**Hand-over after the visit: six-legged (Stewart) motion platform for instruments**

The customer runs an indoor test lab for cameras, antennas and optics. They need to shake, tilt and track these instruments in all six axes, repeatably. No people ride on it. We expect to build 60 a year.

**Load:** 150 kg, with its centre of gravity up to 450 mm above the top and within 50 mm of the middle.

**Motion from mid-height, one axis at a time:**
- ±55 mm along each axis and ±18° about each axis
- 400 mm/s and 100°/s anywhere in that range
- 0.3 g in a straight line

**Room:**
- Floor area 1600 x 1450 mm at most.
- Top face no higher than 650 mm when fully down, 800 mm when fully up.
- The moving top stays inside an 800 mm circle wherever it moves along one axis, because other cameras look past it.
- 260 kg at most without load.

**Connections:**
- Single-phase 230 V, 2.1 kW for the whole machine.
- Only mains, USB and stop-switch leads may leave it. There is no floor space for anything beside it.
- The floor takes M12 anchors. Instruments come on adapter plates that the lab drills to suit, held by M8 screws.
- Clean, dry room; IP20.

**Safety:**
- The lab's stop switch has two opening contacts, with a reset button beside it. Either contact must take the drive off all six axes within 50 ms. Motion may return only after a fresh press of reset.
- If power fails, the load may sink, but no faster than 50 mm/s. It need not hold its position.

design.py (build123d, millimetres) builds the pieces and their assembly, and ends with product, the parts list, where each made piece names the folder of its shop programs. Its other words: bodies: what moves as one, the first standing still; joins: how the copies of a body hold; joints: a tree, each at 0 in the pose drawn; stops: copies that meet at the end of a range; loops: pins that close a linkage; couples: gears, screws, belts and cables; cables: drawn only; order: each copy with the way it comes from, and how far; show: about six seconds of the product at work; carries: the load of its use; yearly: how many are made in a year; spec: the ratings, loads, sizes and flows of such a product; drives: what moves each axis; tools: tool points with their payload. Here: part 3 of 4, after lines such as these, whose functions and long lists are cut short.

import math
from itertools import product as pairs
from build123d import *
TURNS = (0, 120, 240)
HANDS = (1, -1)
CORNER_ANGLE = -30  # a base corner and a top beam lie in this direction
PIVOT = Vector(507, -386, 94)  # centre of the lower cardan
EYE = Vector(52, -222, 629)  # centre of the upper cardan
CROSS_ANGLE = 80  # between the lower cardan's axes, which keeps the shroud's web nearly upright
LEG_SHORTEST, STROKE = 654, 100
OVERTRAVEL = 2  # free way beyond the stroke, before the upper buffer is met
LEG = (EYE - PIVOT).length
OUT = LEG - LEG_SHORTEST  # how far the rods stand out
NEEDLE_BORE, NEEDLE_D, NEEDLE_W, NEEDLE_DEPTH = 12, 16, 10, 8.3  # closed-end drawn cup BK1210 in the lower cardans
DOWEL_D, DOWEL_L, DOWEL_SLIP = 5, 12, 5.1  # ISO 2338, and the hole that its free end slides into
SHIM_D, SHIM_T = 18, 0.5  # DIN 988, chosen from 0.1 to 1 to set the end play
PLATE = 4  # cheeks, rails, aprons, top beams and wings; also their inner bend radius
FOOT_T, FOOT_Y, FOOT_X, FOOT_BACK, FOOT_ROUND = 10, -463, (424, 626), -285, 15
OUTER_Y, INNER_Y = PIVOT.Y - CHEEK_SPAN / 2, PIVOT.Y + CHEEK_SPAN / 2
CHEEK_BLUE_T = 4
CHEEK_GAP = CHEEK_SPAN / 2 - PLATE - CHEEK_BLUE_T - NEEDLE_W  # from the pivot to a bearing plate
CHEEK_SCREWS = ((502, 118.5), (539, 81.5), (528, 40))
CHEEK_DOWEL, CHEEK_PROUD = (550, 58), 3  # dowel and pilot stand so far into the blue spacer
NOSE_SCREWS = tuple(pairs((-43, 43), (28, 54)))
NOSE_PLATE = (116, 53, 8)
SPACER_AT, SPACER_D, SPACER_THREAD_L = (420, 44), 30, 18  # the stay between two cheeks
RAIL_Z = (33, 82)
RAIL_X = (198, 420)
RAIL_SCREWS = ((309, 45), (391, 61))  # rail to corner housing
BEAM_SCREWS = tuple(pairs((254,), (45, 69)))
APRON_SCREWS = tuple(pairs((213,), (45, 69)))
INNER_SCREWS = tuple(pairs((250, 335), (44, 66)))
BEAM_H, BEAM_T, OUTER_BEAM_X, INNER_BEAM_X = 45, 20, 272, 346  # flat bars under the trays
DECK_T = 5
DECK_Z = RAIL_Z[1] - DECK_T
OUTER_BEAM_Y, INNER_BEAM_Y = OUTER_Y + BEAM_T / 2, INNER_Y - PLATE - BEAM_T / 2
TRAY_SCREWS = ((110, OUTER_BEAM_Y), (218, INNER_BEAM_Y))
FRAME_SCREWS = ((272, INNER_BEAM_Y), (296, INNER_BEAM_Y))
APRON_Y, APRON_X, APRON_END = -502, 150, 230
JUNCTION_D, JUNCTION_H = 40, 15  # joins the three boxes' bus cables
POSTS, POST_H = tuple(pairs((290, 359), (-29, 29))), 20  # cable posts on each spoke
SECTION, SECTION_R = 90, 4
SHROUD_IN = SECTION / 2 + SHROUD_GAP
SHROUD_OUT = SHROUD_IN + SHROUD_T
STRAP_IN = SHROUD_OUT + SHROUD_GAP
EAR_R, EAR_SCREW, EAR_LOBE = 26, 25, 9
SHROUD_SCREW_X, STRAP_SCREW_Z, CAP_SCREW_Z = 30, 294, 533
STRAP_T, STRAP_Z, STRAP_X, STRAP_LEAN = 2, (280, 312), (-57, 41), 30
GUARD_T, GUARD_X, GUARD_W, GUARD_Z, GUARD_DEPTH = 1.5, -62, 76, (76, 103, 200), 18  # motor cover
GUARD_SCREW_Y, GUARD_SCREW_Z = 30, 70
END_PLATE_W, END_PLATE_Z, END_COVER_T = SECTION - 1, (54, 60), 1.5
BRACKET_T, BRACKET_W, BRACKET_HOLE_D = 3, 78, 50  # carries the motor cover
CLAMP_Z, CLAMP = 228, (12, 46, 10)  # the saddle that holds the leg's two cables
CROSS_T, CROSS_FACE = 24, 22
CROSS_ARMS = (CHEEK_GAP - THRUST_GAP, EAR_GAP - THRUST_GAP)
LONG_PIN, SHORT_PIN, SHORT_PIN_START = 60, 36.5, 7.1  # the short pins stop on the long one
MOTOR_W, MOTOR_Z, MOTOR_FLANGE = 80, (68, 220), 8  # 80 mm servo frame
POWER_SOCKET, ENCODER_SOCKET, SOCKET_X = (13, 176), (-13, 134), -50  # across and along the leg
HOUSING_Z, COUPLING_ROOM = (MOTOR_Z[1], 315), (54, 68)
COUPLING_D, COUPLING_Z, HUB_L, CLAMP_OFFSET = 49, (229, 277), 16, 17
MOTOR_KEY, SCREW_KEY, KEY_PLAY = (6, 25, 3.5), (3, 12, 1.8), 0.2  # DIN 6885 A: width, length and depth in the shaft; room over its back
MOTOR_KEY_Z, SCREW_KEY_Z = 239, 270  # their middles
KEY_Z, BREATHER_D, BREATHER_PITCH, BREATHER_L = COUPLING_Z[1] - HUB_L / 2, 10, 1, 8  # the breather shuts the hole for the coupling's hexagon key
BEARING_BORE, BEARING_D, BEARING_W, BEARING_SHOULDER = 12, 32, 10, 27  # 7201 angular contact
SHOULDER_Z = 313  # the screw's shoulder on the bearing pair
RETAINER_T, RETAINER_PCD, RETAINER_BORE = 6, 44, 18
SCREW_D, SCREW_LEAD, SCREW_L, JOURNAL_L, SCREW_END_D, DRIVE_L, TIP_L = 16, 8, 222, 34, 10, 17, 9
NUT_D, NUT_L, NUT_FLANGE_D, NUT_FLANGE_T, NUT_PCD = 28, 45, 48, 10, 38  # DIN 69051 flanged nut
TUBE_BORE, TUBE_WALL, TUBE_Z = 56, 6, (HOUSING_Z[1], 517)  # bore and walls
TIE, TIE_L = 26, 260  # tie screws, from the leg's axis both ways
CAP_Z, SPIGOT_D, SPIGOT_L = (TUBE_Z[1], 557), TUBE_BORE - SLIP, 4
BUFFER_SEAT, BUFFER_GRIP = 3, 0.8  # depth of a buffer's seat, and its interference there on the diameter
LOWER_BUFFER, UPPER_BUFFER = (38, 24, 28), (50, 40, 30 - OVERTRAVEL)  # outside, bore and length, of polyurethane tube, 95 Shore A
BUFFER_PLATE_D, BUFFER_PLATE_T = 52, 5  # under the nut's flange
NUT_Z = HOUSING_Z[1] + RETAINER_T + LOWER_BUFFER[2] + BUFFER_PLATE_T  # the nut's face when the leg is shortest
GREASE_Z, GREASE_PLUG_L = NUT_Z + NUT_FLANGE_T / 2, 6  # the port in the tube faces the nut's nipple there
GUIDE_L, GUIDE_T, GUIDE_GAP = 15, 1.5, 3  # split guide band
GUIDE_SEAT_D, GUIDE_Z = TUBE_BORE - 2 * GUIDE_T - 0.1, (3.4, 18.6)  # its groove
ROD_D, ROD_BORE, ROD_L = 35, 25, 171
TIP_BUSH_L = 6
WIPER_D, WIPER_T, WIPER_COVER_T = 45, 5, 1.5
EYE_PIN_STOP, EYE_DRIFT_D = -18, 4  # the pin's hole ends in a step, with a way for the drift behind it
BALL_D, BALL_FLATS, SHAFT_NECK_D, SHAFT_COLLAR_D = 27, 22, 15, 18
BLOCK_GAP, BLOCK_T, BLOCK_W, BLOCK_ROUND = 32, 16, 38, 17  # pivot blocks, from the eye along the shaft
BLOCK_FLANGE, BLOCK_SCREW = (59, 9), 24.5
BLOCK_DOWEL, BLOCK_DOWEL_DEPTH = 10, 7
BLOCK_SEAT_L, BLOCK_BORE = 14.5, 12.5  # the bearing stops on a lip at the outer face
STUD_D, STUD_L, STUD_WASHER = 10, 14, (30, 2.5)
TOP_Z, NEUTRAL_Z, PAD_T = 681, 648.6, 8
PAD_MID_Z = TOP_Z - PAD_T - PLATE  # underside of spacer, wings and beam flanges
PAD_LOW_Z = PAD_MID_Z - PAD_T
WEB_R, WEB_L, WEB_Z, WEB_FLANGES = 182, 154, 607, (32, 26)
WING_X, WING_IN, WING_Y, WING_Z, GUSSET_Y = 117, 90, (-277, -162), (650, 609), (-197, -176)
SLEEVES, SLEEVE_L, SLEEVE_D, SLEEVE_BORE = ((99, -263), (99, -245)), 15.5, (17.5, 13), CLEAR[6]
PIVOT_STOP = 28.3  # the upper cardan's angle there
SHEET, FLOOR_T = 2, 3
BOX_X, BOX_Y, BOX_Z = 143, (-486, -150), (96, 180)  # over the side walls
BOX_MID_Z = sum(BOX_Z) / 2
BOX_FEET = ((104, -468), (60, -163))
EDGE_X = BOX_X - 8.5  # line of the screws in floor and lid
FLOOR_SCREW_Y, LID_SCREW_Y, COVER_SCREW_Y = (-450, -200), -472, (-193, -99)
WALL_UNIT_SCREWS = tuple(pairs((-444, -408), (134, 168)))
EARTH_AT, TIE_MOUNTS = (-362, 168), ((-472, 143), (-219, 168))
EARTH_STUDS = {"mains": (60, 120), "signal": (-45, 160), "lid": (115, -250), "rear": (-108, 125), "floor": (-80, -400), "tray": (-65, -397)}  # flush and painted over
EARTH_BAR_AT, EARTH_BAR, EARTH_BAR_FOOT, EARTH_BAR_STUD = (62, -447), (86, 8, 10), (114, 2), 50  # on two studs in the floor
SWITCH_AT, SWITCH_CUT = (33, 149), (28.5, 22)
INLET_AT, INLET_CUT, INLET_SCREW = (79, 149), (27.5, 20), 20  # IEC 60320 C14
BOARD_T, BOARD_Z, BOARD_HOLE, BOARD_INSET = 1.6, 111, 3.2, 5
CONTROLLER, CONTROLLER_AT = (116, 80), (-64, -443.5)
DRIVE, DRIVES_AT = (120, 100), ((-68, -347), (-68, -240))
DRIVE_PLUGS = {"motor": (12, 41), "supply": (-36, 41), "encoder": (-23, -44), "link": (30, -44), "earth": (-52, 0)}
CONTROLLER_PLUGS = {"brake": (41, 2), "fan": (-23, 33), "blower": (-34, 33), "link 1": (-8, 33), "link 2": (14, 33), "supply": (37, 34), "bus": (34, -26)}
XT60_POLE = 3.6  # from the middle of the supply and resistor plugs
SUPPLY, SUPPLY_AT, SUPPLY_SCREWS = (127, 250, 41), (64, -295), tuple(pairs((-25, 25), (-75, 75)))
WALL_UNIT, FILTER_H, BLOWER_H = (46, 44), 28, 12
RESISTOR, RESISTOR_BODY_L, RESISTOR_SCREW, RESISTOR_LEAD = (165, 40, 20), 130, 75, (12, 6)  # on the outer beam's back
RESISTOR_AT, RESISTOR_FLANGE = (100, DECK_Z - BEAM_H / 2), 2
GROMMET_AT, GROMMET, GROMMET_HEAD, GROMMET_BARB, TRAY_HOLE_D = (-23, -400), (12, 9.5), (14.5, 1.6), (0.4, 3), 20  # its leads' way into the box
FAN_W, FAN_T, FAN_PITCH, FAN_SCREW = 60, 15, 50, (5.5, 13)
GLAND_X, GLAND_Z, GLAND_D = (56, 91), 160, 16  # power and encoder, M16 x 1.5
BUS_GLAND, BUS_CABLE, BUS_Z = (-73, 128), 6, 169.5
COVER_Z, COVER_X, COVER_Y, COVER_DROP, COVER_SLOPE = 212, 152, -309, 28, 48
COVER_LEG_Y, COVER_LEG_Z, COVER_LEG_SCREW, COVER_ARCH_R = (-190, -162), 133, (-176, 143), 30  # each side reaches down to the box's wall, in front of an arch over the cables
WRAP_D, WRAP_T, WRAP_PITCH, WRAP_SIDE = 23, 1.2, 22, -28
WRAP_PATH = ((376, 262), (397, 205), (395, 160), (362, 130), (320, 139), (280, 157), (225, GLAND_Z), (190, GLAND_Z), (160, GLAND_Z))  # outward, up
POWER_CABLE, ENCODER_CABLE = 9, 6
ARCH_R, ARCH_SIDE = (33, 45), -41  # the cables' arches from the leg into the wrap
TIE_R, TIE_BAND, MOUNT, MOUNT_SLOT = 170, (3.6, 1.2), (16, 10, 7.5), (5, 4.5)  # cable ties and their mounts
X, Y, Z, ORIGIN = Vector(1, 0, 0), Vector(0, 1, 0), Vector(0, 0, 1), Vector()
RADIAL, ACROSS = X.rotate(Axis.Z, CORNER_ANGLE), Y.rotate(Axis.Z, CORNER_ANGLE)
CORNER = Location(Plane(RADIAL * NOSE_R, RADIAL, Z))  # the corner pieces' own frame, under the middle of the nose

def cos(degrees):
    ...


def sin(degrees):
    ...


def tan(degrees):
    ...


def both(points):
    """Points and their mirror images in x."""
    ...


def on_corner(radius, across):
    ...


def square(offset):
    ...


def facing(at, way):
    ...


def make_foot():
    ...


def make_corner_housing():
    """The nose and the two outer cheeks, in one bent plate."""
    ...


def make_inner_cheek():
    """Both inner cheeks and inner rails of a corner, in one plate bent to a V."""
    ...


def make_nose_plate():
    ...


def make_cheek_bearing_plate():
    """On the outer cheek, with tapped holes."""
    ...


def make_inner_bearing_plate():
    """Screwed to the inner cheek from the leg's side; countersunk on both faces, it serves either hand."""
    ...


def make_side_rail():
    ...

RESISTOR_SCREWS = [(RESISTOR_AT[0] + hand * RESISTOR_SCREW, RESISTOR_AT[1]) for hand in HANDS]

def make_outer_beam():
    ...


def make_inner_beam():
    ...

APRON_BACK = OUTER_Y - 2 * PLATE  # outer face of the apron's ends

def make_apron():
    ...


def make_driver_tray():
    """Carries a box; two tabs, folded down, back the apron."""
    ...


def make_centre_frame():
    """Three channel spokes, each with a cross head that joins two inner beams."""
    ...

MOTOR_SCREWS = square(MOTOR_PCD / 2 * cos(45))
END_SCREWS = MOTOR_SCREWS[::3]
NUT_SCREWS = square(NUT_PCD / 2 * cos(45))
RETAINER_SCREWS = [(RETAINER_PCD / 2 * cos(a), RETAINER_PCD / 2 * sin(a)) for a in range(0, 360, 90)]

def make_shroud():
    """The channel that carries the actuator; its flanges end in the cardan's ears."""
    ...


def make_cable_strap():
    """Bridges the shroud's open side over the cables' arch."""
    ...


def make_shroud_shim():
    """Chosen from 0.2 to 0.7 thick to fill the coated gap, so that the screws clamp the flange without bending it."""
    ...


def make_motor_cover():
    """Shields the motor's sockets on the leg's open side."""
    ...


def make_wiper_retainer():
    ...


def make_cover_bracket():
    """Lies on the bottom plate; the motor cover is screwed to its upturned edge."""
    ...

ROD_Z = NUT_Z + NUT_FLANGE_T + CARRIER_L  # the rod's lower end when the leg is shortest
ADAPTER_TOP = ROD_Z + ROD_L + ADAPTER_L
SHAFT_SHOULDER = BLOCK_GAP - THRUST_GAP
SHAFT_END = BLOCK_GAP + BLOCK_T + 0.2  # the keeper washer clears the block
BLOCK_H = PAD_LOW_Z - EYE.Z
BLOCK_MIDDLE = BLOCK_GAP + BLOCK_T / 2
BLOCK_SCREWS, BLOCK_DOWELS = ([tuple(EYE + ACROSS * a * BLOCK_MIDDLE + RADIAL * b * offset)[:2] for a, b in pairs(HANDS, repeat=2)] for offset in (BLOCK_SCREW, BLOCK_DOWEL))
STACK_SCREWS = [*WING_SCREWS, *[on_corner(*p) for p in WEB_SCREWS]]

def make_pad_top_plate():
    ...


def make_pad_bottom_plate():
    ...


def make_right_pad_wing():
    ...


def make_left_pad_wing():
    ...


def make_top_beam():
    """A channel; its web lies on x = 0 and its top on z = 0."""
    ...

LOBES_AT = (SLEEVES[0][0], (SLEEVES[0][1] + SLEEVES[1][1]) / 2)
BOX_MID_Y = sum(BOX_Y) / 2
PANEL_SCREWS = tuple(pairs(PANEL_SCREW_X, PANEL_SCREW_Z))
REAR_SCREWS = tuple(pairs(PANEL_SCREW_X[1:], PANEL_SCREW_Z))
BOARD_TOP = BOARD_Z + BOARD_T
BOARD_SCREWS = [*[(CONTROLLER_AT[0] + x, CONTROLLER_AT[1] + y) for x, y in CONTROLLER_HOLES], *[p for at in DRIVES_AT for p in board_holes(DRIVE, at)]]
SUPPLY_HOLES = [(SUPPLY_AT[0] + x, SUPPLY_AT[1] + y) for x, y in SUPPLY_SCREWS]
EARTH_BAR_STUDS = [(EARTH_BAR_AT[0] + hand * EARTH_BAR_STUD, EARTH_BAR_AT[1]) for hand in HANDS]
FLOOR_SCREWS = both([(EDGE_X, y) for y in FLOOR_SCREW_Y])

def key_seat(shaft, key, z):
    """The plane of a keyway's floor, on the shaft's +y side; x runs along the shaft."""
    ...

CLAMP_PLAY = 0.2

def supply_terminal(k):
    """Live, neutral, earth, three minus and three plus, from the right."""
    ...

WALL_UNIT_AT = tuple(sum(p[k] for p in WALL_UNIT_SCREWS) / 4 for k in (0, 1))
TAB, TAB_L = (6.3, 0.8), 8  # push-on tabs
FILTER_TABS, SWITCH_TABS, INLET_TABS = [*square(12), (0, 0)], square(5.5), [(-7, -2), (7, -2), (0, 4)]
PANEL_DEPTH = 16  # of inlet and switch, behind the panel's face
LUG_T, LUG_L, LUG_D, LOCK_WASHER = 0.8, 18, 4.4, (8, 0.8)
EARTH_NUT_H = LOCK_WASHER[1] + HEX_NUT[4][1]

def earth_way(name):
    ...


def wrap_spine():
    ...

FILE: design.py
def make_spiral_wrap():
    """A band wound round a leg's two cables where they hang."""
    spine, band, steps = wrap_spine(), 0.82 * WRAP_PITCH, 8
    count = int((spine.length - band) / WRAP_PITCH * steps)

    def point(k, along, radius):
        share = (k * WRAP_PITCH / steps + along) / spine.length
        return spine.position_at(share) + (Y * cos(k * 360 / steps) + spine.tangent_at(share).cross(Y) * sin(k * 360 / steps)) * radius

    corners = [(0, WRAP_D / 2 - WRAP_T), (0, WRAP_D / 2), (band, WRAP_D / 2 + 1), (band, WRAP_D / 2 + 1 - WRAP_T)]
    rails = [Edge.make_spline([point(k, *c) for k in range(count + 1)], parameters=list(range(count + 1))) for c in corners]
    sides = [Face.make_surface_from_curves(a, b) for a, b in zip(rails, rails[1:] + rails[:1])]
    ends = [Face.make_surface_from_curves(Edge.make_line(rails[0] @ t, rails[1] @ t), Edge.make_line(rails[3] @ t, rails[2] @ t)) for t in (0, 1)]
    with BuildPart() as wrap:
        add(Solid(Shell(sides + ends)).fix(), clean=False)
    return wrap.part


# ================================================================ where each copy sits, on which link, and in which order it is fitted
PLACES, BODIES, JOINS, ORDER, CABLES = {}, {"frame": []}, [], [], []
JOINTS, LOOPS, COUPLES, STOPS, DRIVES = [], [], [], [], []
LEGS = list(pairs(TURNS, HANDS))


def mapped(v, angle, hand=1):
    """A point or direction of the front side's right half, on another side or half."""
    v = Vector(v)
    return Vector(hand * v.X, v.Y, v.Z).rotate(Axis.Z, angle)


def frame_at(origin, z_way, x_way, angle, hand=1):
    return Location(Plane(mapped(origin, angle, hand), mapped(x_way, angle, hand), mapped(z_way, angle, hand)))


def point(place, *p):
    return (place * Pos(*p)).position


def way(place, v):
    return point(place, *v) - place.position


def copy(piece, place, body="frame"):
    PLACES.setdefault(piece, []).append(place)
    name = f"{piece}-{len(PLACES[piece])}"
    BODIES.setdefault(body, []).append(name)
    return name


def step(steps, names, source=None, travel=0):
    steps.append({"put": list(names), **({"from": list(source), "travel": travel} if source else {})})


def put(steps, piece, place, source=None, travel=0, body="frame"):
    """Places one copy, which comes from the direction source."""
    name = copy(piece, place, body)
    step(steps, [name], source, travel)
    return name


def stack(steps, piece, place, travel=0, body="frame"):
    """Places one copy that comes down its own z axis."""
    return put(steps, piece, place, way(place, Z) if travel else None, travel, body)


def screws(steps, piece, points, head, travel, body="frame"):
    """Places screws or nuts at these points, their heads toward one direction."""
    names = [copy(piece, facing(p, head), body) for p in points]
    step(steps, names, head, travel)
    return names


def fit_group(steps, name, group, source, travel):
    steps.append({"group": name, "steps": group})
    step(steps, ["@" + name], source, travel)


def join(a, b, how):
    JOINS.append([a, b, how])


def press_cup(steps, plate, centre, out, body):
    """A closed needle cup, flush with both faces of its plate; its open end faces the cross."""
    join(stack(steps, "Needle bearing", facing(centre - out * NEEDLE_W / 2, out), 20, body), plate, "press")


def fit_thrust_washer(steps, face, travel, body):
    stack(steps, "Shim", face, travel, body)
    stack(steps, "Thrust washer", face * Pos(0, 0, SHIM_T), travel, body)


def clinch(steps, piece, sheet, points, side, aside=ORIGIN):
    names = [copy(piece, facing(p, side)) for p in points]
    steps.append({"put": names, "path": [list(side * 5), list(side * 5 + (aside if aside.length else side) * 30)]})
    JOINS.extend([name, sheet, "press"] for name in names)


def fit_earth(steps, face, sheet=None, thickness=SHEET):
    """A lug and its nut, on a clinch stud in this sheet, or else on a screw whose first nut bites through the paint."""
    if sheet:
        join(put(steps, "Earth stud", face * Pos(0, 0, -thickness), way(face, -Z), 15), sheet, "press")
    else:
        screws(steps, "Button screw M4x12", [point(face, 0, 0, -thickness)], way(face, -Z), 15)
        stack(steps, "Earth nut", face, 20)
        face = face * Pos(0, 0, EARTH_NUT_H)
    stack(steps, "Earth terminal", face, 20)
    stack(steps, "Earth nut", face * Pos(0, 0, LUG_T), 20)


def route(body, corners, radius, place=Location()):
    """A cable's points and directions along straight runs with round bends."""
    p = [point(place, *c) for c in corners]
    ways = [(b - a).normalized() for a, b in zip(p, p[1:])]
    run = [(p[0], ways[0])]
    for corner, a, b in zip(p[1:], ways, ways[1:]):
        cut = radius * tan(a.get_angle(b) / 2)
        run += [(corner - a * cut, a), (corner + b * cut, b)]
    run.append((p[-1], ways[-1]))
    return [[body, list(q), list(d)] for k, (q, d) in enumerate(run) if k == 0 or (q - run[k - 1][0]).length > 1]


# ---------------------------------------------------------------- base
def lay_corner(angle):
    place, group = Rot(0, 0, angle) * CORNER, []
    foot = put(group, "Foot", place)
    join(put(group, "Inner cheek", place, Z, 30), foot, "weld")  # fillet welds, here and below
    join(put(group, "Nose plate", place * Location(Plane((-PLATE - NOSE_PLATE[2], 0, FOOT_T), Y, X)), Z, 70), foot, "weld")
    fit_group(ORDER, f"corner {angle}", group, way(place, X) if angle else None, 200)


def on_cheek(points, y, angle, hand):
    return [mapped((x, y, z), angle, hand) for x, z in points]


def lay_inner_beam(angle):
    put(ORDER, "Inner beam", frame_at((0, INNER_BEAM_Y, DECK_Z), -Y, X, angle), mapped(-Y, angle), 80)
    screws(ORDER, "Washer screw M6x16", [p for hand in HANDS for p in on_cheek(INNER_SCREWS, INNER_Y, angle, hand)], mapped(Y, angle), 20)


def cheek_place(offset, angle, hand):
    return frame_at(PIVOT + Y * offset, -Y * hand, X, angle, hand)


def cheek_plate(steps, piece, sign, angle, hand):
    """A bearing plate with its cup and dowel pressed in; the sign is 1 on the inner cheek and -1 on the outer one."""
    place, out = cheek_place(sign * (CHEEK_GAP + NEEDLE_W / 2), angle, hand), mapped(Y * sign, angle)
    plate = put(steps, piece, place)
    press_cup(steps, plate, place.position, out, "frame")
    dowel, = on_cheek([CHEEK_DOWEL], PIVOT.Y + sign * (CHEEK_GAP + NEEDLE_W + CHEEK_PROUD - DOWEL_L), angle, hand)
    join(stack(steps, "Dowel", facing(dowel, out), 15), plate, "press")


def cheek_spacer(steps, sign, angle, hand):
    put(steps, "Cheek spacer", cheek_place(sign * (CHEEK_GAP + NEEDLE_W + CHEEK_BLUE_T / 2), angle, hand), mapped(Y * sign, angle), 30)


def lay_inner_bearing(n, angle, hand):
    """Stay, inner bearing and tie go on while the corner is still open to the outside."""
    out, group = mapped(-Y, angle), []
    put(ORDER, "Cheek stay", frame_at((SPACER_AT[0], PIVOT.Y, SPACER_AT[1]), Y, X, angle, hand), out, 30)
    screws(ORDER, "Washer screw M8x20", on_cheek([SPACER_AT], INNER_Y, angle, hand), -out, 22)
    cheek_plate(group, "Inner bearing plate", 1, angle, hand)
    cheek_spacer(group, 1, angle, hand)
    fit_group(ORDER, f"inner bearing {n}", group, out, 40)
    screws(ORDER, "Sunk screw M6x25", on_cheek(CHEEK_SCREWS[:2], PIVOT.Y + CHEEK_GAP, angle, hand), out, 30)
    screws(ORDER, "Nut M6", on_cheek(CHEEK_SCREWS[:2], INNER_Y, angle, hand), -out, 12)
    x, z = CHEEK_SCREWS[2]
    put(ORDER, "Cheek tie", frame_at((x, PIVOT.Y, z), Y, X, angle, hand), out, 30)


def lay_outer_bearing(n, angle, hand):
    """The plate goes on to the cross's pin and the tie's pilot; its spacer hangs on pilot and dowel."""
    group = []
    cheek_plate(group, "Cheek bearing plate", -1, angle, hand)
    fit_group(ORDER, f"outer bearing {n}", group, mapped(-Y, angle), 40)
    cheek_spacer(ORDER, -1, angle, hand)


def close_corner(angle):
    """The housing closes over both legs' bearings like a wedge; every screw is driven from outside."""
    place = Rot(0, 0, angle) * CORNER
    put(ORDER, "Corner housing", place, way(place, X), 260)
    for side, hand in ((angle, 1), (angle + 120, -1)):
        out = mapped(-Y, side)
        for piece, points, travel in (("Washer screw M6x90", CHEEK_SCREWS[2:], 95), ("Washer screw M6x16", CHEEK_SCREWS[:2], 22), ("Washer screw M8x20", [SPACER_AT], 22)):
            screws(ORDER, piece, on_cheek(points, OUTER_Y, side, hand), out, travel)
        screws(ORDER, "Nut M6", on_cheek(CHEEK_SCREWS[2:], INNER_Y, side, hand), -out, 12)
    screws(ORDER, "Washer screw M6x14", [point(place, 0, y, z) for y, z in NOSE_SCREWS], way(place, X), 20)


RESISTOR_Y = OUTER_BEAM_Y + BEAM_T / 2


def lay_deck(angle):
    """The outer beam is the braking resistor's heat sink, in the open air under the tray."""
    side, beam, group = Rot(0, 0, angle), [], []
    tray_screws = lambda steps, k: screws(steps, "Button screw M6x16", [point(side, x, y, RAIL_Z[1]) for x, y in both([TRAY_SCREWS[k]])], Z, 20)
    put(beam, "Outer beam", frame_at((0, OUTER_BEAM_Y, DECK_Z), -Y, X, angle))
    stack(beam, "Braking resistor", frame_at((RESISTOR_AT[0], RESISTOR_Y, RESISTOR_AT[1]), Y, X, angle), 25)
    screws(beam, "Washer screw M6x14", on_cheek(RESISTOR_SCREWS, RESISTOR_Y + RESISTOR_FLANGE, angle, 1), way(side, Y), 25)
    tray = put(group, "Driver tray", side * Pos(0, OUTER_Y, DECK_Z))
    fit_earth(group, side * Location(Plane((*EARTH_STUDS["tray"], DECK_Z), -Y, -Z)), tray, DECK_T)
    fit_group(group, f"outer beam {angle}", beam, -Z, 40)
    tray_screws(group, 0)
    fit_group(ORDER, f"deck {angle}", group, Z, 70)
    tray_screws(ORDER, 1)
    screws(ORDER, "Box foot", [point(side, x, y, RAIL_Z[1]) for x, y in both(BOX_FEET)], Z, 15)


def lay_rails(angle):
    out = mapped(-Y, angle)
    for hand in HANDS:
        put(ORDER, "Side rail", frame_at((RAIL_X[0], OUTER_Y - PLATE / 2, RAIL_Z[0]), -Y * hand, X, angle, hand), out, 30)
        screws(ORDER, "Washer screw M6x16", on_cheek([*RAIL_SCREWS, *BEAM_SCREWS], OUTER_Y - PLATE, angle, hand), out, 20)
        screws(ORDER, "Nut M6", on_cheek(RAIL_SCREWS, OUTER_Y + PLATE, angle, hand), -out, 12)
    put(ORDER, "Apron", Rot(0, 0, angle) * Pos(0, APRON_Y, RAIL_Z[0]), out, 90)
    screws(ORDER, "Washer screw M6x16", [p for hand in HANDS for p in on_cheek(APRON_SCREWS, APRON_BACK, angle, hand)], out, 20)


# ---------------------------------------------------------------- legs
ALONG = (EYE - PIVOT).normalized()
SQUARE_EARS = Y.cross(ALONG).normalized()
ROLL = math.degrees(math.asin(cos(CROSS_ANGLE) / math.hypot(ALONG.X, ALONG.Z)))
EARS = SQUARE_EARS * cos(ROLL) + (ALONG * ALONG.Y - Y).normalized() * sin(ROLL)  # the lower cardan's second axis
WEB_WAY = ALONG.cross(EARS) * math.copysign(1, -ALONG.cross(EARS).Y)
EYE_AXIS = ALONG.cross(ACROSS).normalized()  # the upper cardan's first axis; its second is ACROSS


def lay_actuator(n, steps, leg):
    """Housing, screw, rod, tube and motor; also notes the leg's couple, stops and drive."""
    case, rotor, rod = f"leg {n}", f"screw {n}", f"rod {n}"
    up, at = way(leg, Z), lambda z: leg * Pos(0, 0, z)
    spots = lambda points, z: [point(leg, x, y, z) for x, y in points]
    put(steps, "Bearing housing", at(HOUSING_Z[0]), body=case)
    for k in (2, 1):
        place = at(SHOULDER_Z - k * BEARING_W)
        step(steps, [copy("Screw bearing outer ring", place, case), copy("Screw bearing inner ring", place, rotor)], up, 30)
    retainer = stack(steps, "Bearing retainer", at(HOUSING_Z[1]), 15, case)
    screws(steps, "Sunk screw M4x16", spots(RETAINER_SCREWS, HOUSING_Z[1] + RETAINER_T), up, 20, case)

    group, carrier_z = [], NUT_Z + NUT_FLANGE_T + OUT
    screw, nut = copy("Ball screw", at(SHOULDER_Z), rotor), copy("Ball nut", at(NUT_Z + OUT), rod)
    step(group, [screw, nut])
    carrier = stack(group, "Nut carrier", at(carrier_z), 140, rod)
    screws(group, "Funnel nipple", spots([(-NUT_FLANGE_D / 2, 0)], GREASE_Z + OUT), way(leg, -X), 10, rod)
    plate = stack(group, "Buffer plate", at(NUT_Z + OUT) * Rot(180, 0, 0), 160, rod)
    screws(group, "Sunk screw M5x25", spots(NUT_SCREWS, NUT_Z - BUFFER_PLATE_T + OUT), -up, 30, rod)
    lower = put(group, "Lower buffer", at(NUT_Z - BUFFER_PLATE_T - LOWER_BUFFER[2] + OUT), -up, 160, rod)
    join(lower, plate, "press")
    group.append({"put": [copy("Guide band", at(carrier_z + (sum(GUIDE_Z) - GUIDE_L) / 2), rod)], "in_place": "wound"})
    stack(group, "Tip bush", at(SHOULDER_Z + SCREW_L + 0.05), 15, rotor)
    join(stack(group, "Circlip", at(SHOULDER_Z + SCREW_L + TIP_BUSH_L + 0.05), 10, rotor), screw, "snap")
    # carrier, rod and adapter hold the screw's torque: their threads are tightened to 60 N m with thread locker, between the flats of nut, rod and adapter
    stack(group, "Rod", at(ROD_Z + OUT), 80, rod)
    fit_group(steps, f"screw and rod {n}", group, up, 75)
    put(steps, "Lock nut", at(SHOULDER_Z - 2 * BEARING_W), -up, 80, rotor)
    key, lift = copy("Screw key", leg * Location(key_seat(SCREW_END_D, SCREW_KEY, SCREW_KEY_Z)), rotor), way(leg, Y) * 5
    steps.append({"put": [key], "path": [list(lift), list(lift - up * 70)]})
    stack(steps, "Outer tube", at(TUBE_Z[0]), 330, case)
    screws(steps, "Grease plug", spots([(-SECTION / 2, 0)], GREASE_Z), way(leg, -X), 15, case)

    group = []
    cap = put(group, "Front cap", at(CAP_Z[0]), body=case)
    join(put(group, "Rod bush", at(CAP_Z[0]), -up, 50, case), cap, "press")
    upper = put(group, "Upper buffer", at(CAP_Z[0] - SPIGOT_L + BUFFER_SEAT - UPPER_BUFFER[2]), -up, 10, case)
    join(upper, cap, "press")
    fit_group(steps, f"front cap {n}", group, up, 145)
    stack(steps, "Wiper plate", at(CAP_Z[1]), 90, case)
    stack(steps, "Rod wiper", at(CAP_Z[1]), 90, case)
    stack(steps, "Wiper retainer", at(CAP_Z[1] + WIPER_T), 90, case)
    screws(steps, "Tie screw", spots(square(TIE), CAP_Z[1] + WIPER_T + WIPER_COVER_T), up, TIE_L + 5, case)
    stack(steps, "Rod adapter", at(ROD_Z + OUT + ROD_L), 30, rod)

    group = []
    motor, shaft = copy("Servo motor", at(MOTOR_Z[1]), case), copy("Servo motor rotor", at(MOTOR_Z[1]), rotor)
    step(group, [motor, shaft])
    coupling = stack(group, "Coupling", at(COUPLING_Z[0]) * Rot(0, 0, 180), 30, rotor)
    clamp, open_side = lambda z: [point(leg, -5, -CLAMP_OFFSET, z)], way(leg, -X)
    screws(group, "Cap screw M5x16", clamp(COUPLING_Z[0] + HUB_L / 2), open_side, 25, rotor)
    fit_group(steps, f"motor {n}", group, -up, 65)
    screws(steps, "Cap screw M6x20", spots(MOTOR_SCREWS[1:3], MOTOR_Z[1] - MOTOR_FLANGE), -up, 25, case)
    screws(steps, "Cap screw M5x16", clamp(KEY_Z), open_side, 60, rotor)
    screws(steps, "Breather", spots([(-SECTION / 2, -CLAMP_OFFSET)], KEY_Z), open_side, 15, case)
    join(coupling, shaft, "clamp")
    join(coupling, screw, "clamp")
    step(steps, [copy("Motor spacer", leg * Pos(x, y, END_PLATE_Z[1] + BRACKET_T), case) for x, y in END_SCREWS], -up, 160)
    for piece, z in (("Cover bracket", END_PLATE_Z[1]), ("Bottom plate", END_PLATE_Z[0]), ("Bottom cover", END_PLATE_Z[0] - END_COVER_T)):
        put(steps, piece, at(z), -up, 25, case)
    screws(steps, "Cap screw M6x180", spots(END_SCREWS, END_PLATE_Z[0] - END_COVER_T), -up, 185, case)

    # the rod's own slight turn adds 0.02 mm a degree to its stroke, which the couple leaves out
    COUPLES.append({"follows": f"screw {n}", "drive": f"leg {n}.slide", "ratio": -360 / SCREW_LEAD, "between": [screw, nut], "unit": True})
    STOPS.extend([{"joint": f"leg {n}.slide", "at": -OUT, "between": [lower, retainer]}, {"joint": f"leg {n}.slide", "at": STROKE + OVERTRAVEL - OUT, "between": [carrier, upper]}])
    # 2.39 N m at 20 A rated and 4.8 N m at the driver's limit of 40 A, through a lead of 8 mm at 90%; 3000 rpm
    DRIVES.append({"joint": f"leg {n}.slide", "by": [motor, shaft], "rated": 1690, "peak": 3380, "speed": 400, "brake": False})


def lay_shroud(n, steps, leg):
    case, web = f"leg {n}", way(leg, X)
    shims = lambda y, *heights: [copy("Shroud shim", leg * Location(Plane((0, hand * y, z), X, Y * hand)), case) for z in heights for hand in HANDS]
    put(steps, "Shroud", leg, web, 100, case)
    step(steps, shims(SECTION / 2, STRAP_SCREW_Z, CAP_SCREW_Z), -web, 90)
    put(steps, "Cable strap", leg, -web, 100, case)
    step(steps, shims(SHROUD_OUT, STRAP_SCREW_Z), web, 90)
    for hand in HANDS:
        for piece, z, y in (("Washer screw M6x18", STRAP_SCREW_Z, STRAP_IN + STRAP_T), ("Washer screw M6x14", CAP_SCREW_Z, SHROUD_OUT)):
            screws(steps, piece, [point(leg, x * SHROUD_SCREW_X, hand * y, z) for x in HANDS], way(leg, Y * hand), 20, case)
    clamp = leg * Location(Plane((-SECTION / 2, 0, CLAMP_Z), Z, -X))
    stack(steps, "Cable clamp", clamp, 20, case)
    stack(steps, "Cap screw M4x20", clamp * Pos(0, 0, CLAMP[0]), 25, case)
    put(steps, "Motor cover", leg, -web, 30, case)
    screws(steps, "Button screw M3x8", [point(leg, -END_PLATE_W / 2 - GUARD_T, hand * GUARD_SCREW_Y, GUARD_SCREW_Z) for hand in HANDS], -web, 25, case)


def lay_lower_cardan(n, steps, leg, angle, hand):
    body, group = f"cross {n}", []
    first, second = mapped(-Y, angle, hand), mapped(EARS, angle, hand)
    centre, down = leg.position, second.cross(first).normalized() * hand
    cross = put(group, "Lower cross", Location(Plane(centre, first, first.cross(second))), body=body)
    join(stack(group, "Long cross pin", Location(Plane(centre - first * LONG_PIN / 2, down, first)), LONG_PIN, body), cross, "press")
    # the angled nipple is reached over the corner's nose; the flush one shuts the hole's other end
    stack(group, "Angled nipple", Location(Plane(centre + down * CROSS_T / 2, second, down)), 10, body)
    stack(group, "Funnel nipple", facing(centre - down * CROSS_T / 2, -down), 10, body)
    for sign in HANDS:
        join(stack(group, "Short cross pin", facing(centre + second * sign * SHORT_PIN_START, second * sign), SHORT_PIN, body), cross, "press")
        for axis, arm in zip((first, second), CROSS_ARMS):
            fit_thrust_washer(group, facing(centre + axis * sign * arm, axis * sign), 15, body)
    for sign in HANDS:
        ear, place, out = [], leg * Location(Plane((0, sign * (SHROUD_IN - NEEDLE_W / 2), 0), -X * sign, Y * sign)), way(leg, Y * sign)
        plate = put(ear, "Ear bearing plate", place, body=f"leg {n}")
        press_cup(ear, plate, place.position, out, f"leg {n}")
        fit_group(group, plate + " with bearing", ear, out, 20)
        if sign == HANDS[0]:
            put(group, "Ear tie", leg * Location(Plane((0, 0, EAR_SCREW), X, Y)), -out, 20, f"leg {n}")
    fit_group(steps, f"lower cross {n}", group, way(leg, -Z), 80)
    for sign in HANDS:
        screws(steps, "Washer screw M6x14", [point(leg, 0, sign * SHROUD_OUT, z) for z in (-EAR_SCREW, EAR_SCREW)], way(leg, Y * sign), 20, f"leg {n}")


def lay_upper_cardan(n, steps, angle, hand):
    """Built and shimmed on the bench, then screwed into its rod and locked with the jam nut."""
    rod, body, group = f"rod {n}", f"shaft {n}", []
    place, shaft_place = frame_at(EYE, ALONG, EYE_AXIS, angle, hand), frame_at(EYE, -ACROSS, EYE_AXIS, angle, hand)
    eye, pin_way, inside = put(group, "Rod eye", place, body=rod), way(place, X), []
    put(group, "Jam nut", place * Pos(0, 0, ADAPTER_TOP - LEG_SHORTEST), way(place, -Z), 35, rod)
    shaft = put(inside, "Cross shaft", shaft_place, body=body)
    for sign in HANDS:
        join(stack(inside, "Eye bush", facing(place.position + pin_way * sign * BALL_FLATS / 2, pin_way * sign), 15, body), shaft, "press")
    fit_group(group, f"cross shaft {n}", inside, way(shaft_place, Z), 65)
    join(stack(group, "Eye pin", facing(place.position + pin_way * EYE_PIN_STOP, pin_way), 45, rod), eye, "press")
    for sign in HANDS:
        fit_thrust_washer(group, facing(point(shaft_place, 0, 0, sign * SHAFT_SHOULDER), way(shaft_place, Z * sign)), 35, body)
        inside, at = [], frame_at(EYE - ACROSS * sign * BLOCK_MIDDLE, ACROSS * sign, -RADIAL * sign * hand, angle, hand)
        block = put(inside, "Pivot block", at, body="platform")
        join(stack(inside, "Sealed needle bearing", at * Pos(0, 0, BLOCK_T / 2 - BLOCK_SEAT_L), 20, "platform"), block, "press")
        for x in (-BLOCK_DOWEL, BLOCK_DOWEL):
            join(stack(inside, "Dowel", facing(point(at, x, BLOCK_H - BLOCK_DOWEL_DEPTH, 0), Z), 15, "platform"), block, "press")
        fit_group(group, block + " with bearing", inside, way(shaft_place, Z * sign), 35)
    stack(group, "Keeper washer", shaft_place * Pos(0, 0, SHAFT_END), 20, body)
    stack(group, "Dome nut", shaft_place * Pos(0, 0, SHAFT_END + STUD_WASHER[1]), 20, body)  # 10 N m, with thread locker
    fit_group(steps, f"upper cardan {n}", group, mapped(ALONG, angle, hand), 45)


def leg_place(angle, hand):
    return frame_at(PIVOT, ALONG, WEB_WAY, angle, hand)


def lay_leg(n, angle, hand):
    leg, steps = leg_place(angle, hand), []
    lay_actuator(n, steps, leg)
    lay_shroud(n, steps, leg)
    lay_lower_cardan(n, steps, leg, angle, hand)
    lay_upper_cardan(n, steps, angle, hand)
    lay_inner_bearing(n, angle, hand)
    fit_group(ORDER, f"whole leg {n}", steps, mapped(-Y, angle), 160)
    lay_outer_bearing(n, angle, hand)

    here = lambda v: list(mapped(v, angle, hand))
    spin = lambda v: list(mapped(v, angle, hand) * hand)  # both hands count their angles alike
    # the cardans' ranges are all that the legs' buffers and the corner buffers let them reach
    JOINTS.extend([
        {"name": f"swing {n}", "type": "hinge", "on": "frame", "moves": f"cross {n}", "at": here(PIVOT), "axis": spin(Y), "range": [-14, 8]},
        {"name": f"lean {n}", "type": "hinge", "on": f"cross {n}", "moves": f"leg {n}", "at": here(PIVOT), "axis": spin(-EARS), "range": [-9, 16]},
        {"name": f"leg {n}", "type": "turn-slide", "on": f"leg {n}", "moves": f"rod {n}", "at": here(PIVOT + ALONG * CAP_Z[1]), "axis": here(ALONG), "range": {"slide": [-OUT, STROKE + OVERTRAVEL - OUT], "turn": [-30, 30]}},
        {"name": f"screw {n}", "type": "hinge", "on": f"leg {n}", "moves": f"screw {n}", "at": here(PIVOT + ALONG * (SHOULDER_Z - BEARING_W)), "axis": here(ALONG)},
        {"name": f"tilt {n}", "type": "hinge", "on": f"rod {n}", "moves": f"shaft {n}", "at": here(EYE), "axis": spin(EYE_AXIS), "range": [-24, 23]}])
    if n == 1:
        JOINTS.append({"name": "pivot 1", "type": "hinge", "on": "shaft 1", "moves": "platform", "at": here(EYE), "axis": spin(ACROSS), "range": [-40, PIVOT_STOP]})
    else:  # each pivot block closes the leg's loop
        LOOPS.extend({"between": [f"shaft {n}", "platform"], "at": here(EYE + ACROSS * sign * BLOCK_MIDDLE), "axis": here(ACROSS)} for sign in HANDS)

# ---------------------------------------------------------------- top frame
def lay_top():
    group, top = [], "platform"
    pad = lambda angle, z, x=0: Rot(0, 0, angle) * Pos(x, EYE.Y, z)
    spots = lambda points, z: [mapped((x, y, z), angle) for angle in TURNS for x, y in both(points)]
    put(group, "Pad bottom plate", pad(0, PAD_LOW_Z), body=top)
    for angle in TURNS:
        put(group, "Top beam", Rot(0, 0, angle + CORNER_ANGLE) * Pos(WEB_R, 0, PAD_MID_Z + PLATE), mapped(RADIAL, angle), 45, top)
        if angle != TURNS[-1]:
            put(group, "Pad bottom plate", pad(angle + 120, PAD_LOW_Z), mapped(-RADIAL, angle), 45, top)
    for angle in TURNS:
        stack(group, "Right pad wing", pad(angle, PAD_MID_Z, WING_X), 70, top)
        stack(group, "Left pad wing", pad(angle, PAD_MID_Z, -WING_X), 70, top)
        stack(group, "Pad spacer", pad(angle, PAD_MID_Z), 20, top)
        stack(group, "Pad top plate", pad(angle, TOP_Z - PAD_T), 20, top)
    screws(group, "Sunk screw M6x20", spots(STACK_SCREWS, TOP_Z), Z, 25, top)
    screws(group, "Corner sleeve", spots(SLEEVES, PAD_LOW_Z), -Z, 30, top)
    for piece, hand in zip(("Corner buffer", "Left corner buffer"), HANDS):
        step(group, [copy(piece, Rot(0, 0, angle) * Pos(hand * LOBES_AT[0], LOBES_AT[1], PAD_LOW_Z - SLEEVE_L), top) for angle in TURNS], -Z, 25)
    screws(group, "Sunk screw M6x45", spots(SLEEVES, TOP_Z), Z, 50, top)
    STOPS.append({"joint": "pivot 1", "at": PIVOT_STOP, "between": ["Rod adapter-1", "Corner buffer-1"]})
    # the frame hangs over the base; one leg after the other is led on to its dowels and screwed fast from below
    fit_group(ORDER, "top frame", group, Z, 120)
    for angle, hand in LEGS:
        seats = [mapped((x, y, PAD_LOW_Z - BLOCK_FLANGE[1]), angle, hand) for x, y in BLOCK_SCREWS]
        ORDER.append({"put": [copy("Cap screw M6x16", facing(p, -Z), top) for p in seats[:2]], "path": [list(Z * -70), list(mapped((0, 170, -70), angle))]})
        screws(ORDER, "Cap screw M6x16", seats[2:], -Z, 60, top)


# ---------------------------------------------------------------- driver boxes
PANEL_Y, WALL_IN = BOX_Y[0] - SHEET, BOX_X - SHEET


def lay_box(angle):
    side, group = Rot(0, 0, angle), []
    front, right = way(side, -Y), way(side, X)
    spots = lambda points, z: [point(side, x, y, z) for x, y in points]
    faces = lambda points, y: [point(side, x, y, z) for x, z in points]
    panel = lambda y, x=0, z=BOX_MID_Z: side * Location(Plane((x, y, z), X, -Y))
    under = BOX_Z[0] - FLOOR_T
    floor = put(group, "Box floor", side * Pos(0, BOX_MID_Y, under))
    standoffs = [copy("Board standoff", side * Pos(x, y, under)) for x, y in BOARD_SCREWS]
    step(group, standoffs, -Z, 25)
    JOINS.extend([name, floor, "press"] for name in standoffs)
    fit_earth(group, side * Location(Plane((*EARTH_STUDS["floor"], BOX_Z[0]), Y, Z)), floor, FLOOR_T)
    for at in EARTH_BAR_STUDS:
        join(put(group, "Earth stud", side * Pos(*at, under), -Z, 15), floor, "press")
    stack(group, "Earth bar", side * Pos(*EARTH_BAR_AT, BOX_Z[0]), 15)
    screws(group, "Earth nut", spots(EARTH_BAR_STUDS, BOX_Z[0] + EARTH_BAR_FOOT[1]), Z, 15)
    join(stack(group, "Grommet", side * Pos(*GROMMET_AT, under), 15), floor, "snap")
    stack(group, "Power supply", side * Pos(*SUPPLY_AT, BOX_Z[0]), 30)
    screws(group, "Button screw M4x8", spots(SUPPLY_HOLES, under), -Z, 12)
    for hand, wall_piece, unit in ((1, "Right box side", "Mains filter"), (-1, "Left box side", "Blower")):
        wall, out = [], right * hand
        inward = lambda y, z: side * Location(Plane((hand * WALL_IN, y, z), -Y * hand, -X * hand))
        outside = lambda points: [point(side, hand * BOX_X, y, z) for y, z in points]
        pan = put(wall, wall_piece, side * Pos(hand * BOX_X, BOX_MID_Y, BOX_MID_Z))
        for ys, z, normal in ((FLOOR_SCREW_Y, BOX_Z[0] + SHEET, Z), ((LID_SCREW_Y, COVER_SCREW_Y[0]), BOX_Z[1] - SHEET, -Z)):
            clinch(wall, "Clinch nut M4", pan, spots([(hand * EDGE_X, y) for y in ys], z), normal, -out)
        for y, normal in ((BOX_Y[0] + SHEET, -front), (BOX_Y[1] - SHEET, front)):
            clinch(wall, "Clinch nut M4", pan, faces([(hand * x, z) for x, z in REAR_SCREWS], y), normal, -out)
        join(put(wall, "Side standoff", inward(*COVER_LEG_SCREW) * Rot(180, 0, 0), -out, 15), pan, "press")
        stack(wall, unit, inward(*WALL_UNIT_AT), 30)
        step(wall, [copy("Tie mount", inward(*p)) for p in TIE_MOUNTS], -out, 25)
        screws(wall, "Button screw M3x8", outside([*WALL_UNIT_SCREWS, *TIE_MOUNTS]), out, 12)
        fit_earth(wall, inward(*EARTH_AT))
        fit_group(group, f"{wall_piece} {angle}", wall, out, 50)
    screws(group, "Button screw M4x8", spots(FLOOR_SCREWS, under), -Z, 12)

    rear = []
    x, z = EARTH_STUDS["rear"]
    fit_earth(rear, side * Location(Plane((x, BOX_Y[1], z), -X, -Y)), put(rear, "Rear panel", panel(BOX_Y[1] + SHEET)))
    stack(rear, "Fan", panel(BOX_Y[1]), 20)
    screws(rear, "Fan screw", faces([(x, BOX_MID_Z + z) for x, z in square(FAN_PITCH / 2)], BOX_Y[1] + SHEET), -front, 20)
    power, encoder = (both([(x, GLAND_Z)]) for x in GLAND_X)
    for piece, points in (("Power gland", power), ("Signal gland", [*encoder, BUS_GLAND])):
        screws(rear, piece, faces(points, BOX_Y[1] + SHEET), -front, 15)
        screws(rear, "Gland nut", faces(points, BOX_Y[1]), front, 15)
    fit_group(group, f"rear panel {angle}", rear, -front, 30)
    screws(group, "Button screw M4x8", faces(both(REAR_SCREWS), BOX_Y[1] + SHEET), -front, 12)
    fit_group(ORDER, f"box {angle}", group, Z, 110)
    screws(ORDER, "Button screw M5x10", spots(both(BOX_FEET), BOX_Z[0]), Z, 100)

    step(ORDER, [copy("Drive board", side * Pos(*at, BOARD_Z)) for at in DRIVES_AT], Z, 80)
    ORDER.append({"put": [copy("Controller board", side * Pos(*CONTROLLER_AT, BOARD_Z))], "path": [list(Z * 3), list(Z * 3 + front * 100)]})
    screws(ORDER, "Button screw M3x8", spots(BOARD_SCREWS, BOARD_TOP), Z, 80)

    group = []
    mains, inlet_screws = put(group, "Mains panel", panel(BOX_Y[0])), [(INLET_AT[0] + hand * INLET_SCREW, INLET_AT[1]) for hand in HANDS]
    behind = lambda name, hand: side * Location(Plane((EARTH_STUDS[name][0], BOX_Y[0], EARTH_STUDS[name][1]), Z * hand, Y))
    clinch(group, "Clinch nut M3", mains, faces(inlet_screws, BOX_Y[0]), -front)
    fit_earth(group, behind("mains", 1), mains)
    switch = [copy(piece, panel(PANEL_Y, *SWITCH_AT)) for piece in ("Mains switch", "Mains switch rocker")]
    step(group, switch, front, 30)
    join(switch[0], mains, "snap")
    stack(group, "Mains inlet", panel(PANEL_Y, *INLET_AT), 30)
    screws(group, "Sunk screw M3x8", faces(inlet_screws, PANEL_Y - 3), front, 12)
    splice = put(group, "Panel splice", panel(BOX_Y[0] + SHEET), -front, 30)
    clinch(group, "Clinch nut M4", splice, faces(both(PANEL_SCREWS[:2]), BOX_Y[0] + SHEET), -front)
    screws(group, "Button screw M4x8", faces(PANEL_SCREWS[:2], PANEL_Y), front, 12)
    fit_group(ORDER, f"mains panel {angle}", group, front, 35)
    group = []
    fit_earth(group, behind("signal", -1), put(group, "Signal panel", panel(BOX_Y[0])))
    fit_group(ORDER, f"signal panel {angle}", group, front, 25)
    screws(ORDER, "Button screw M4x8", faces([*PANEL_SCREWS[2:], *[(-x, z) for x, z in PANEL_SCREWS]], PANEL_Y), front, 12)


def close_box(angle):
    side, top = Rot(0, 0, angle), BOX_Z[1] + SHEET
    group = []
    lid = put(group, "Box lid", side * Pos(0, BOX_MID_Y, BOX_Z[1]))
    clinch(group, "Clinch nut M4", lid, [point(side, hand * EDGE_X, COVER_SCREW_Y[1], BOX_Z[1]) for hand in HANDS], -Z)
    fit_earth(group, side * Location(Plane((*EARTH_STUDS["lid"], BOX_Z[1]), -X, -Z)), lid)
    hangers = [frame_at((*on_corner(TIE_R - MOUNT_SLOT[0], WRAP_SIDE), BOX_Z[1]), -Z, RADIAL, angle, hand) for hand in HANDS]
    mounts = [copy("Tie mount", place) for place in hangers]
    step(group, mounts, -Z, 15)
    screws(group, "Button screw M3x8", [place.position + Z * SHEET for place in hangers], Z, 12)
    fit_group(ORDER, f"lid {angle}", group, Z, 20)
    for hand, mount in zip(HANDS, mounts):
        tie = copy("Wrap tie", frame_at((*on_corner(TIE_R, WRAP_SIDE), GLAND_Z), RADIAL, ACROSS * hand, angle, hand))
        ORDER.append({"put": [tie], "in_place": "tied"})
        join(tie, mount, "tie")
        join(tie, f"Spiral wrap-{LEGS.index((angle, hand)) + 1}", "tie")
    screws(ORDER, "Button screw M4x8", [point(side, hand * EDGE_X, LID_SCREW_Y, top) for hand in HANDS], Z, 12)
    screws(ORDER, "Cover post", [point(side, hand * EDGE_X, y, top) for hand in HANDS for y in COVER_SCREW_Y], Z, 12)


# ---------------------------------------------------------------- cables
# Rails of each box, which serves the two legs of its side:
#   mains   230 V, 8.5 A at the supply's limit: C14 inlet, two-pole switch, fused filter, power supply
#   earth   from the inlet to the earth bar on the floor; from there one wire of 1.5 mm2 each to filter, supply, both walls, lid, both front panels, rear panel,
#           floor, base frame and the 0 V rail. Every lug and terminal holds one wire, and no part is earthed through another
#   48 V    37.5 A, from the power supply: 2.5 mm2 pairs to both drive boards and the controller board. Two legs at rated force and full speed take 1700 W;
#           the drives give their peak force up to 0.15 m/s
#   12 V    0.5 A, a converter on each board: fans and stop loop on the controller; on a drive board the gate drivers, by the link cable through both stop relays
#   5 V     0.5 A, converter on each drive board: encoder, and 3.3 V for its logic; the controller's logic has a 3.3 V converter
# Loads and inputs:
#   servo motor, 20 A, 40 A peak       bridge of its drive board        power cable, 4 x 2.5 mm2
#   absolute multi-turn encoder        RS-485 plug of that board        encoder cable, 2 screened pairs; it gives rotor angle and leg length at switch-on
#   braking resistor, 36 A in pulses   fused chopper on the controller  two leads of 2.5 mm2; it takes 1940 W, both legs braking at their peak
#   fan and blower                     12 V plugs on the controller     two leads each
#   the other two boxes                bus plug on the controller       bus cable to the junction: CAN, 0 V, both channels of the stop loop and the reset line
#   stop switch, two opening contacts  STOP socket on a signal panel    the junction lays the three sockets in series; one without a switch takes a bridging plug
#   reset button, beside that switch   the same socket                  the reset line joins the three controllers
# The stop loop is the relay coils' only supply. When either channel opens, its relays drop within 20 ms and all six bridges lose their gate supply.
# Each relay holds itself by a contact of its own, so it stays off until the loop is shut and the reset button is pressed anew.
# A controller can drop its relays, never pull them in; it does so when the six encoders show the top too fast toward a buffer, or beyond its working range.
# Without gate supply, mains or its processor, a drive board shorts its motor, and the loaded leg creeps at 10 to 40 mm/s on to a buffer.
# There is no holding brake: a high load that is stopped off centre settles tilted, on two corner buffers. The platform carries instruments, no people.
# Mains leads, USB lead, bridging plugs and the stop switch with its reset button and lead plug in from outside and are left out
def plug(board_at, offset):
    return Vector(board_at[0] + offset[0], board_at[1] + offset[1], BOARD_TOP + 2)


def lay_leg_cables(angle, hand):
    n, leg, side = LEGS.index((angle, hand)) + 1, leg_place(angle, hand), Rot(0, 0, angle)
    here = lambda v: mapped(v, angle, hand)
    origin = RADIAL * WRAP_PATH[0][0] + ACROSS * WRAP_SIDE + Z * WRAP_PATH[0][1]
    ORDER.append({"put": [copy("Spiral wrap", frame_at(origin, Z, RADIAL, angle, hand))], "in_place": "wound"})
    spine, board = wrap_spine(), DRIVES_AT[hand < 0]
    to_side = lambda v: RADIAL * v.X + Z * v.Z
    for d, finish, (y, z), shift, gland, port in ((POWER_CABLE, "#6b6258 rubber", POWER_SOCKET, 3.2, GLAND_X[0], "motor"), (ENCODER_CABLE, "#55534f rubber", ENCODER_SOCKET, -4.6, GLAND_X[1], "encoder")):
        radius = 3.3 * d
        lane, arch = WRAP_SIDE + shift, ARCH_R[hand * y > 0]
        clamped = -SECTION / 2 - d / 2 - CLAMP_PLAY
        through = [[f"leg {n}", list(point(leg, x, y, along)), list(way(leg, Z))] for x, along in ((SOCKET_X, z), (clamped, CLAMP_Z - CLAMP[2] / 2), (clamped, CLAMP_Z + CLAMP[2] / 2))]
        centre = origin + ACROSS * shift + ACROSS.cross(-to_side(spine.tangent_at(0))) * arch
        for a, share in ((45, 1), (110, 0.1)):
            at = centre + (RADIAL * cos(a) + Z * sin(a)) * arch + ACROSS * (ARCH_SIDE - lane) * share
            through.append([f"leg {n}", list(here(at)), list(here(Z * cos(a) - RADIAL * sin(a) + ACROSS * 0.3 * math.sqrt(share)).normalized())])
        shares = [k / 8 for k in range(9)]
        through += [["frame", list(here(origin + ACROSS * shift + to_side(spine.position_at(t)))), list(here(to_side(spine.tangent_at(t))))] for t in shares]
        knee = Vector(gland, (lane - gland * ACROSS.X) / ACROSS.Y, GLAND_Z)
        outside = [RADIAL * (WRAP_PATH[-1][0] - 2) + ACROSS * lane + Z * GLAND_Z, knee]
        end = plug(board, DRIVE_PLUGS[port])
        inside = [(hand * gland, end.Y, GLAND_Z)] if hand > 0 else []
        corners = [(hand * p.X, p.Y, p.Z) for p in outside] + inside + [(end.X, end.Y, GLAND_Z), tuple(end)]
        CABLES.append({"d": d, "finish": finish, "through": through + route("frame", corners, radius, side)})


def lay_box_wires(angle):
    side = Rot(0, 0, angle)

    def lead(d, colour, *corners):
        CABLES.append({"d": d, "finish": colour + " plastic", "through": route("frame", corners, 3.2 * d, side)})

    def wire(d, colour, start, leave, end, enter, *between):
        lead(d, colour, start, start + leave, *between, end + enter, end)

    def earth(name, leave, *corners):
        """From its way in the bar, so far along y, then through corners in which None keeps the last value."""
        run = [earth_way(name) + Vector(*EARTH_BAR_AT, BOX_Z[0])]
        run.append(run[0] + Y * leave)
        for corner in corners:
            run.append(Vector(*[old if new is None else new for old, new in zip(run[-1], corner)]))
        lead(2.4, "green", *run)

    behind = lambda at, tab: Vector(at[0] + tab[0], PANEL_Y + PANEL_DEPTH + TAB_L, at[1] + tab[1])
    on_wall = lambda hand, height, tab: Vector(hand * (WALL_IN - height - TAB_L), WALL_UNIT_AT[0] + tab[0], WALL_UNIT_AT[1] + tab[1])
    terminal = lambda k: supply_terminal(k) + Vector(*SUPPLY_AT, BOX_Z[0])
    stud = lambda hand: Vector(hand * (WALL_IN - EARTH_NUT_H - LUG_D / 2), EARTH_AT[0], EARTH_AT[1] - LUG_L)
    mains, signal = (Vector(EARTH_STUDS[name][0] - hand * LUG_L, BOX_Y[0] + LUG_D / 2, EARTH_STUDS[name][1]) for name, hand in (("mains", 1), ("signal", -1)))
    lid = Vector(*EARTH_STUDS["lid"], BOX_Z[1] - LUG_D / 2) - Y * LUG_L
    for k, colour in enumerate(("brown", "blue")):
        wire(2.4, colour, behind(INLET_AT, INLET_TABS[k]), Y * (10 + 5 * k), behind(SWITCH_AT, SWITCH_TABS[2 + k]), Y * (10 + 5 * k))
        tab = on_wall(1, FILTER_H, FILTER_TABS[k])
        start = behind(SWITCH_AT, SWITCH_TABS[k])
        wire(2.4, colour, start, Y * (22 + 4 * k), tab, -X * 14)
        start = on_wall(1, FILTER_H, FILTER_TABS[2 + k])
        lead(2.4, colour, start, Vector(terminal(k).X, start.Y, start.Z), terminal(k))
    ends = [plug(at, DRIVE_PLUGS["supply"]) for at in DRIVES_AT] + [plug(CONTROLLER_AT, CONTROLLER_PLUGS["supply"])]
    for k, end in enumerate(ends):
        for first, colour, offset in ((3, "black", 1), (6, "red", -1)):
            high = 144 + 7 * (k % 2) + 2 * offset
            pole = end + X * offset * XT60_POLE
            wire(3.5, colour, terminal(first + k), Z * (high - terminal(0).Z), pole, Z * (high - pole.Z))
    for k, at in enumerate(DRIVES_AT):
        wire(4, "grey", plug(CONTROLLER_AT, CONTROLLER_PLUGS[f"link {k + 1}"]), Z * (26 - 5 * k), plug(at, DRIVE_PLUGS["link"]), Z * (26 - 5 * k))
    (x, y), (apart, lift) = GROMMET_AT, RESISTOR_LEAD
    for sign in HANDS:
        start = Vector(RESISTOR_AT[0] - RESISTOR_BODY_L / 2, RESISTOR_Y + lift, RESISTOR_AT[1] + sign * apart)
        rise, pole = x + sign * 1.7, plug(CONTROLLER_AT, CONTROLLER_PLUGS["brake"]) + X * sign * XT60_POLE
        lead(3.2, "white", start, (rise, y, start.Z), (rise, y, 160), (pole.X, pole.Y, 160), pole)
    floor = Vector(*EARTH_STUDS["floor"], BOX_Z[0] + LUG_D / 2) + X * LUG_L
    tray = Vector(*EARTH_STUDS["tray"], DECK_Z - LUG_D / 2) + X * LUG_L
    rear = Vector(EARTH_STUDS["rear"][0], BOX_Y[1] - LUG_D / 2, EARTH_STUDS["rear"][1] + LUG_L)
    inlet, case, rail = behind(INLET_AT, INLET_TABS[2]), on_wall(1, FILTER_H, FILTER_TABS[4]), plug(DRIVES_AT[0], DRIVE_PLUGS["earth"])
    earth("signal", -16, (3, None, None), (None, None, signal.Z), (signal.X + 8, None, None), (None, signal.Y, None), signal)
    earth("mains", -16, (None, None, mains.Z), (None, mains.Y, None), mains)
    earth("floor", 12, (floor.X + 12, None, None), (None, floor.Y, floor.Z), floor)
    earth("tray", 15, (x - 17, None, None), (None, y + 2.6, 106), (x, None, None), (None, None, tray.Z), tray)
    earth("0 V", 18, (12, None, None), (None, None, 150), (rail.X, None, None), (None, rail.Y, None), rail)
    earth("left wall", 21, (12, None, None), (None, None, 153), (-112, None, None), (None, -385, None), (None, stud(-1).Y, 140), (stud(-1).X, None, None), stud(-1))
    earth("rear", 24, (12, None, None), (None, None, 156), (-124, None, None), (None, -200, None), rear + Vector(0, -20, 9), rear + Z * 9, rear)
    earth("inlet", 14, (None, None, inlet.Z), inlet + Y * 12, inlet)
    earth("supply", 16, (None, None, 138), terminal(2) + Z * 12, terminal(2))
    earth("filter", case.Y - EARTH_BAR_AT[1], (None, None, case.Z), case)
    earth("lid", 16, (None, None, 173), (None, -395, None), (lid.X, -345, 152), lid - Y * 20, lid)
    earth("right wall", 16, (None, None, 145), (None, stud(1).Y, None), stud(1) - Z * 9, stud(1))
    for colour, offset in (("red", -1.25), ("black", 1.25)):
        wire(1.4, colour, plug(CONTROLLER_AT, CONTROLLER_PLUGS["fan"]) + X * offset, Z * 60, Vector(offset - 18, BOX_Y[1] - FAN_T, BOX_MID_Z + 27), -Y * 20, Vector(offset - 30, -220, 175))
        pole = plug(CONTROLLER_AT, CONTROLLER_PLUGS["blower"]) + X * offset
        lead(1.4, colour, (BLOWER_H - WALL_IN, pole.Y, 138 + offset), (pole.X, pole.Y, 138 + offset), pole)
    (x, z), end, rise = BUS_GLAND, plug(CONTROLLER_AT, CONTROLLER_PLUGS["bus"]), BOX_Y[1] - 27
    wire(BUS_CABLE, "grey", Vector(0, -JUNCTION_D / 2, RAIL_Z[1] + JUNCTION_H / 2), -Y * 20, end, Z * (BUS_Z - end.Z), Vector(x, -105, z), Vector(x, rise, z), Vector(x, rise, BUS_Z))


# ---------------------------------------------------------------- the whole machine
for angle in TURNS:
    lay_corner(angle)
for angle in TURNS:
    lay_inner_beam(angle)
stack(ORDER, "Centre frame", Pos(0, 0, DECK_Z), 70)
screws(ORDER, "Button screw M6x16", [mapped((x, y, RAIL_Z[1]), angle, hand) for angle, hand in LEGS for x, y in FRAME_SCREWS], Z, 20)
stack(ORDER, "Bus junction", Pos(0, 0, RAIL_Z[1]), 20)
screws(ORDER, "Cap screw M5x20", [Z * (RAIL_Z[1] + JUNCTION_H)], Z, 25)
screws(ORDER, "Cable post", [mapped((*on_corner(*p), RAIL_Z[1]), angle) for angle in TURNS for p in POSTS], Z, 15)
for angle in TURNS:
    lay_deck(angle)
for angle in TURNS:
    lay_box(angle)
    lay_box_wires(angle)
for angle, hand in LEGS:
    lay_leg_cables(angle, hand)
for angle in TURNS:
    close_box(angle)
stack(ORDER, "Centre cover", Pos(0, 0, COVER_Z - SHEET), 100)
screws(ORDER, "Cap screw M4x8", [mapped((EDGE_X, y, COVER_Z), angle, hand) for angle, hand in LEGS for y in COVER_SCREW_Y], Z, 12)
for angle, hand in LEGS:
    screws(ORDER, "Cap screw M4x8", [mapped((COVER_X, *COVER_LEG_SCREW), angle, hand)], mapped(X, angle, hand), 12)
for n, (angle, hand) in enumerate(LEGS, 1):
    lay_leg(n, angle, hand)
for stage in (close_corner, lay_rails):
    for angle in TURNS:
        stage(angle)
lay_top()


def copies(piece, shape):
    return [place * shape for place in PLACES[piece]]


def leg_strokes(x=0, y=0, z=0, pitch=0, roll=0, yaw=0):
    """The six slides for a pose of the top face's centre, counted from its neutral height."""
    pose = Pos(x, y, NEUTRAL_Z + z) * Rot(pitch, roll, yaw) * Pos(0, 0, -TOP_Z)
    return {f"leg {n}.slide": round((point(pose, *mapped(EYE, *leg)) - mapped(PIVOT, *leg)).length - LEG, 1) for n, leg in enumerate(LEGS, 1)}


if __name__ == "__main__":
    assembly = Compound(children=[
        *copies("Foot", make_foot()),  # Foot
        *copies("Inner cheek", make_inner_cheek()),  # Inner cheek
        *copies("Nose plate", make_nose_plate()),  # Nose plate
        *copies("Corner housing", make_corner_housing()),  # Corner housing
        *copies("Cheek bearing plate", make_cheek_bearing_plate()),  # Cheek bearing plate
        *copies("Inner bearing plate", make_inner_bearing_plate()),  # Inner bearing plate
        *copies("Side rail", make_side_rail()),  # Side rail
        *copies("Outer beam", make_outer_beam()),  # Outer beam
        *copies("Inner beam", make_inner_beam()),  # Inner beam
        *copies("Apron", make_apron()),  # Apron
        *copies("Driver tray", make_driver_tray()),  # Driver tray
        *copies("Centre frame", make_centre_frame()),  # Centre frame
        *copies("Cover bracket", make_cover_bracket()),  # Cover bracket
        *copies("Shroud", make_shroud()),  # Shroud
        *copies("Pad top plate", make_pad_top_plate()),  # Pad top plate
        *copies("Pad bottom plate", make_pad_bottom_plate()),  # Pad bottom plate
        *copies("Right pad wing", make_right_pad_wing()),  # Right pad wing
        *copies("Left pad wing", make_left_pad_wing()),  # Left pad wing
        *copies("Top beam", make_top_beam()),  # Top beam
        *copies("Cable strap", make_cable_strap()),  # Cable strap
        *copies("Shroud shim", make_shroud_shim()),  # Shroud shim
        *copies("Wiper retainer", make_wiper_retainer()),  # Wiper retainer
        *copies("Motor cover", make_motor_cover()),  # Motor cover
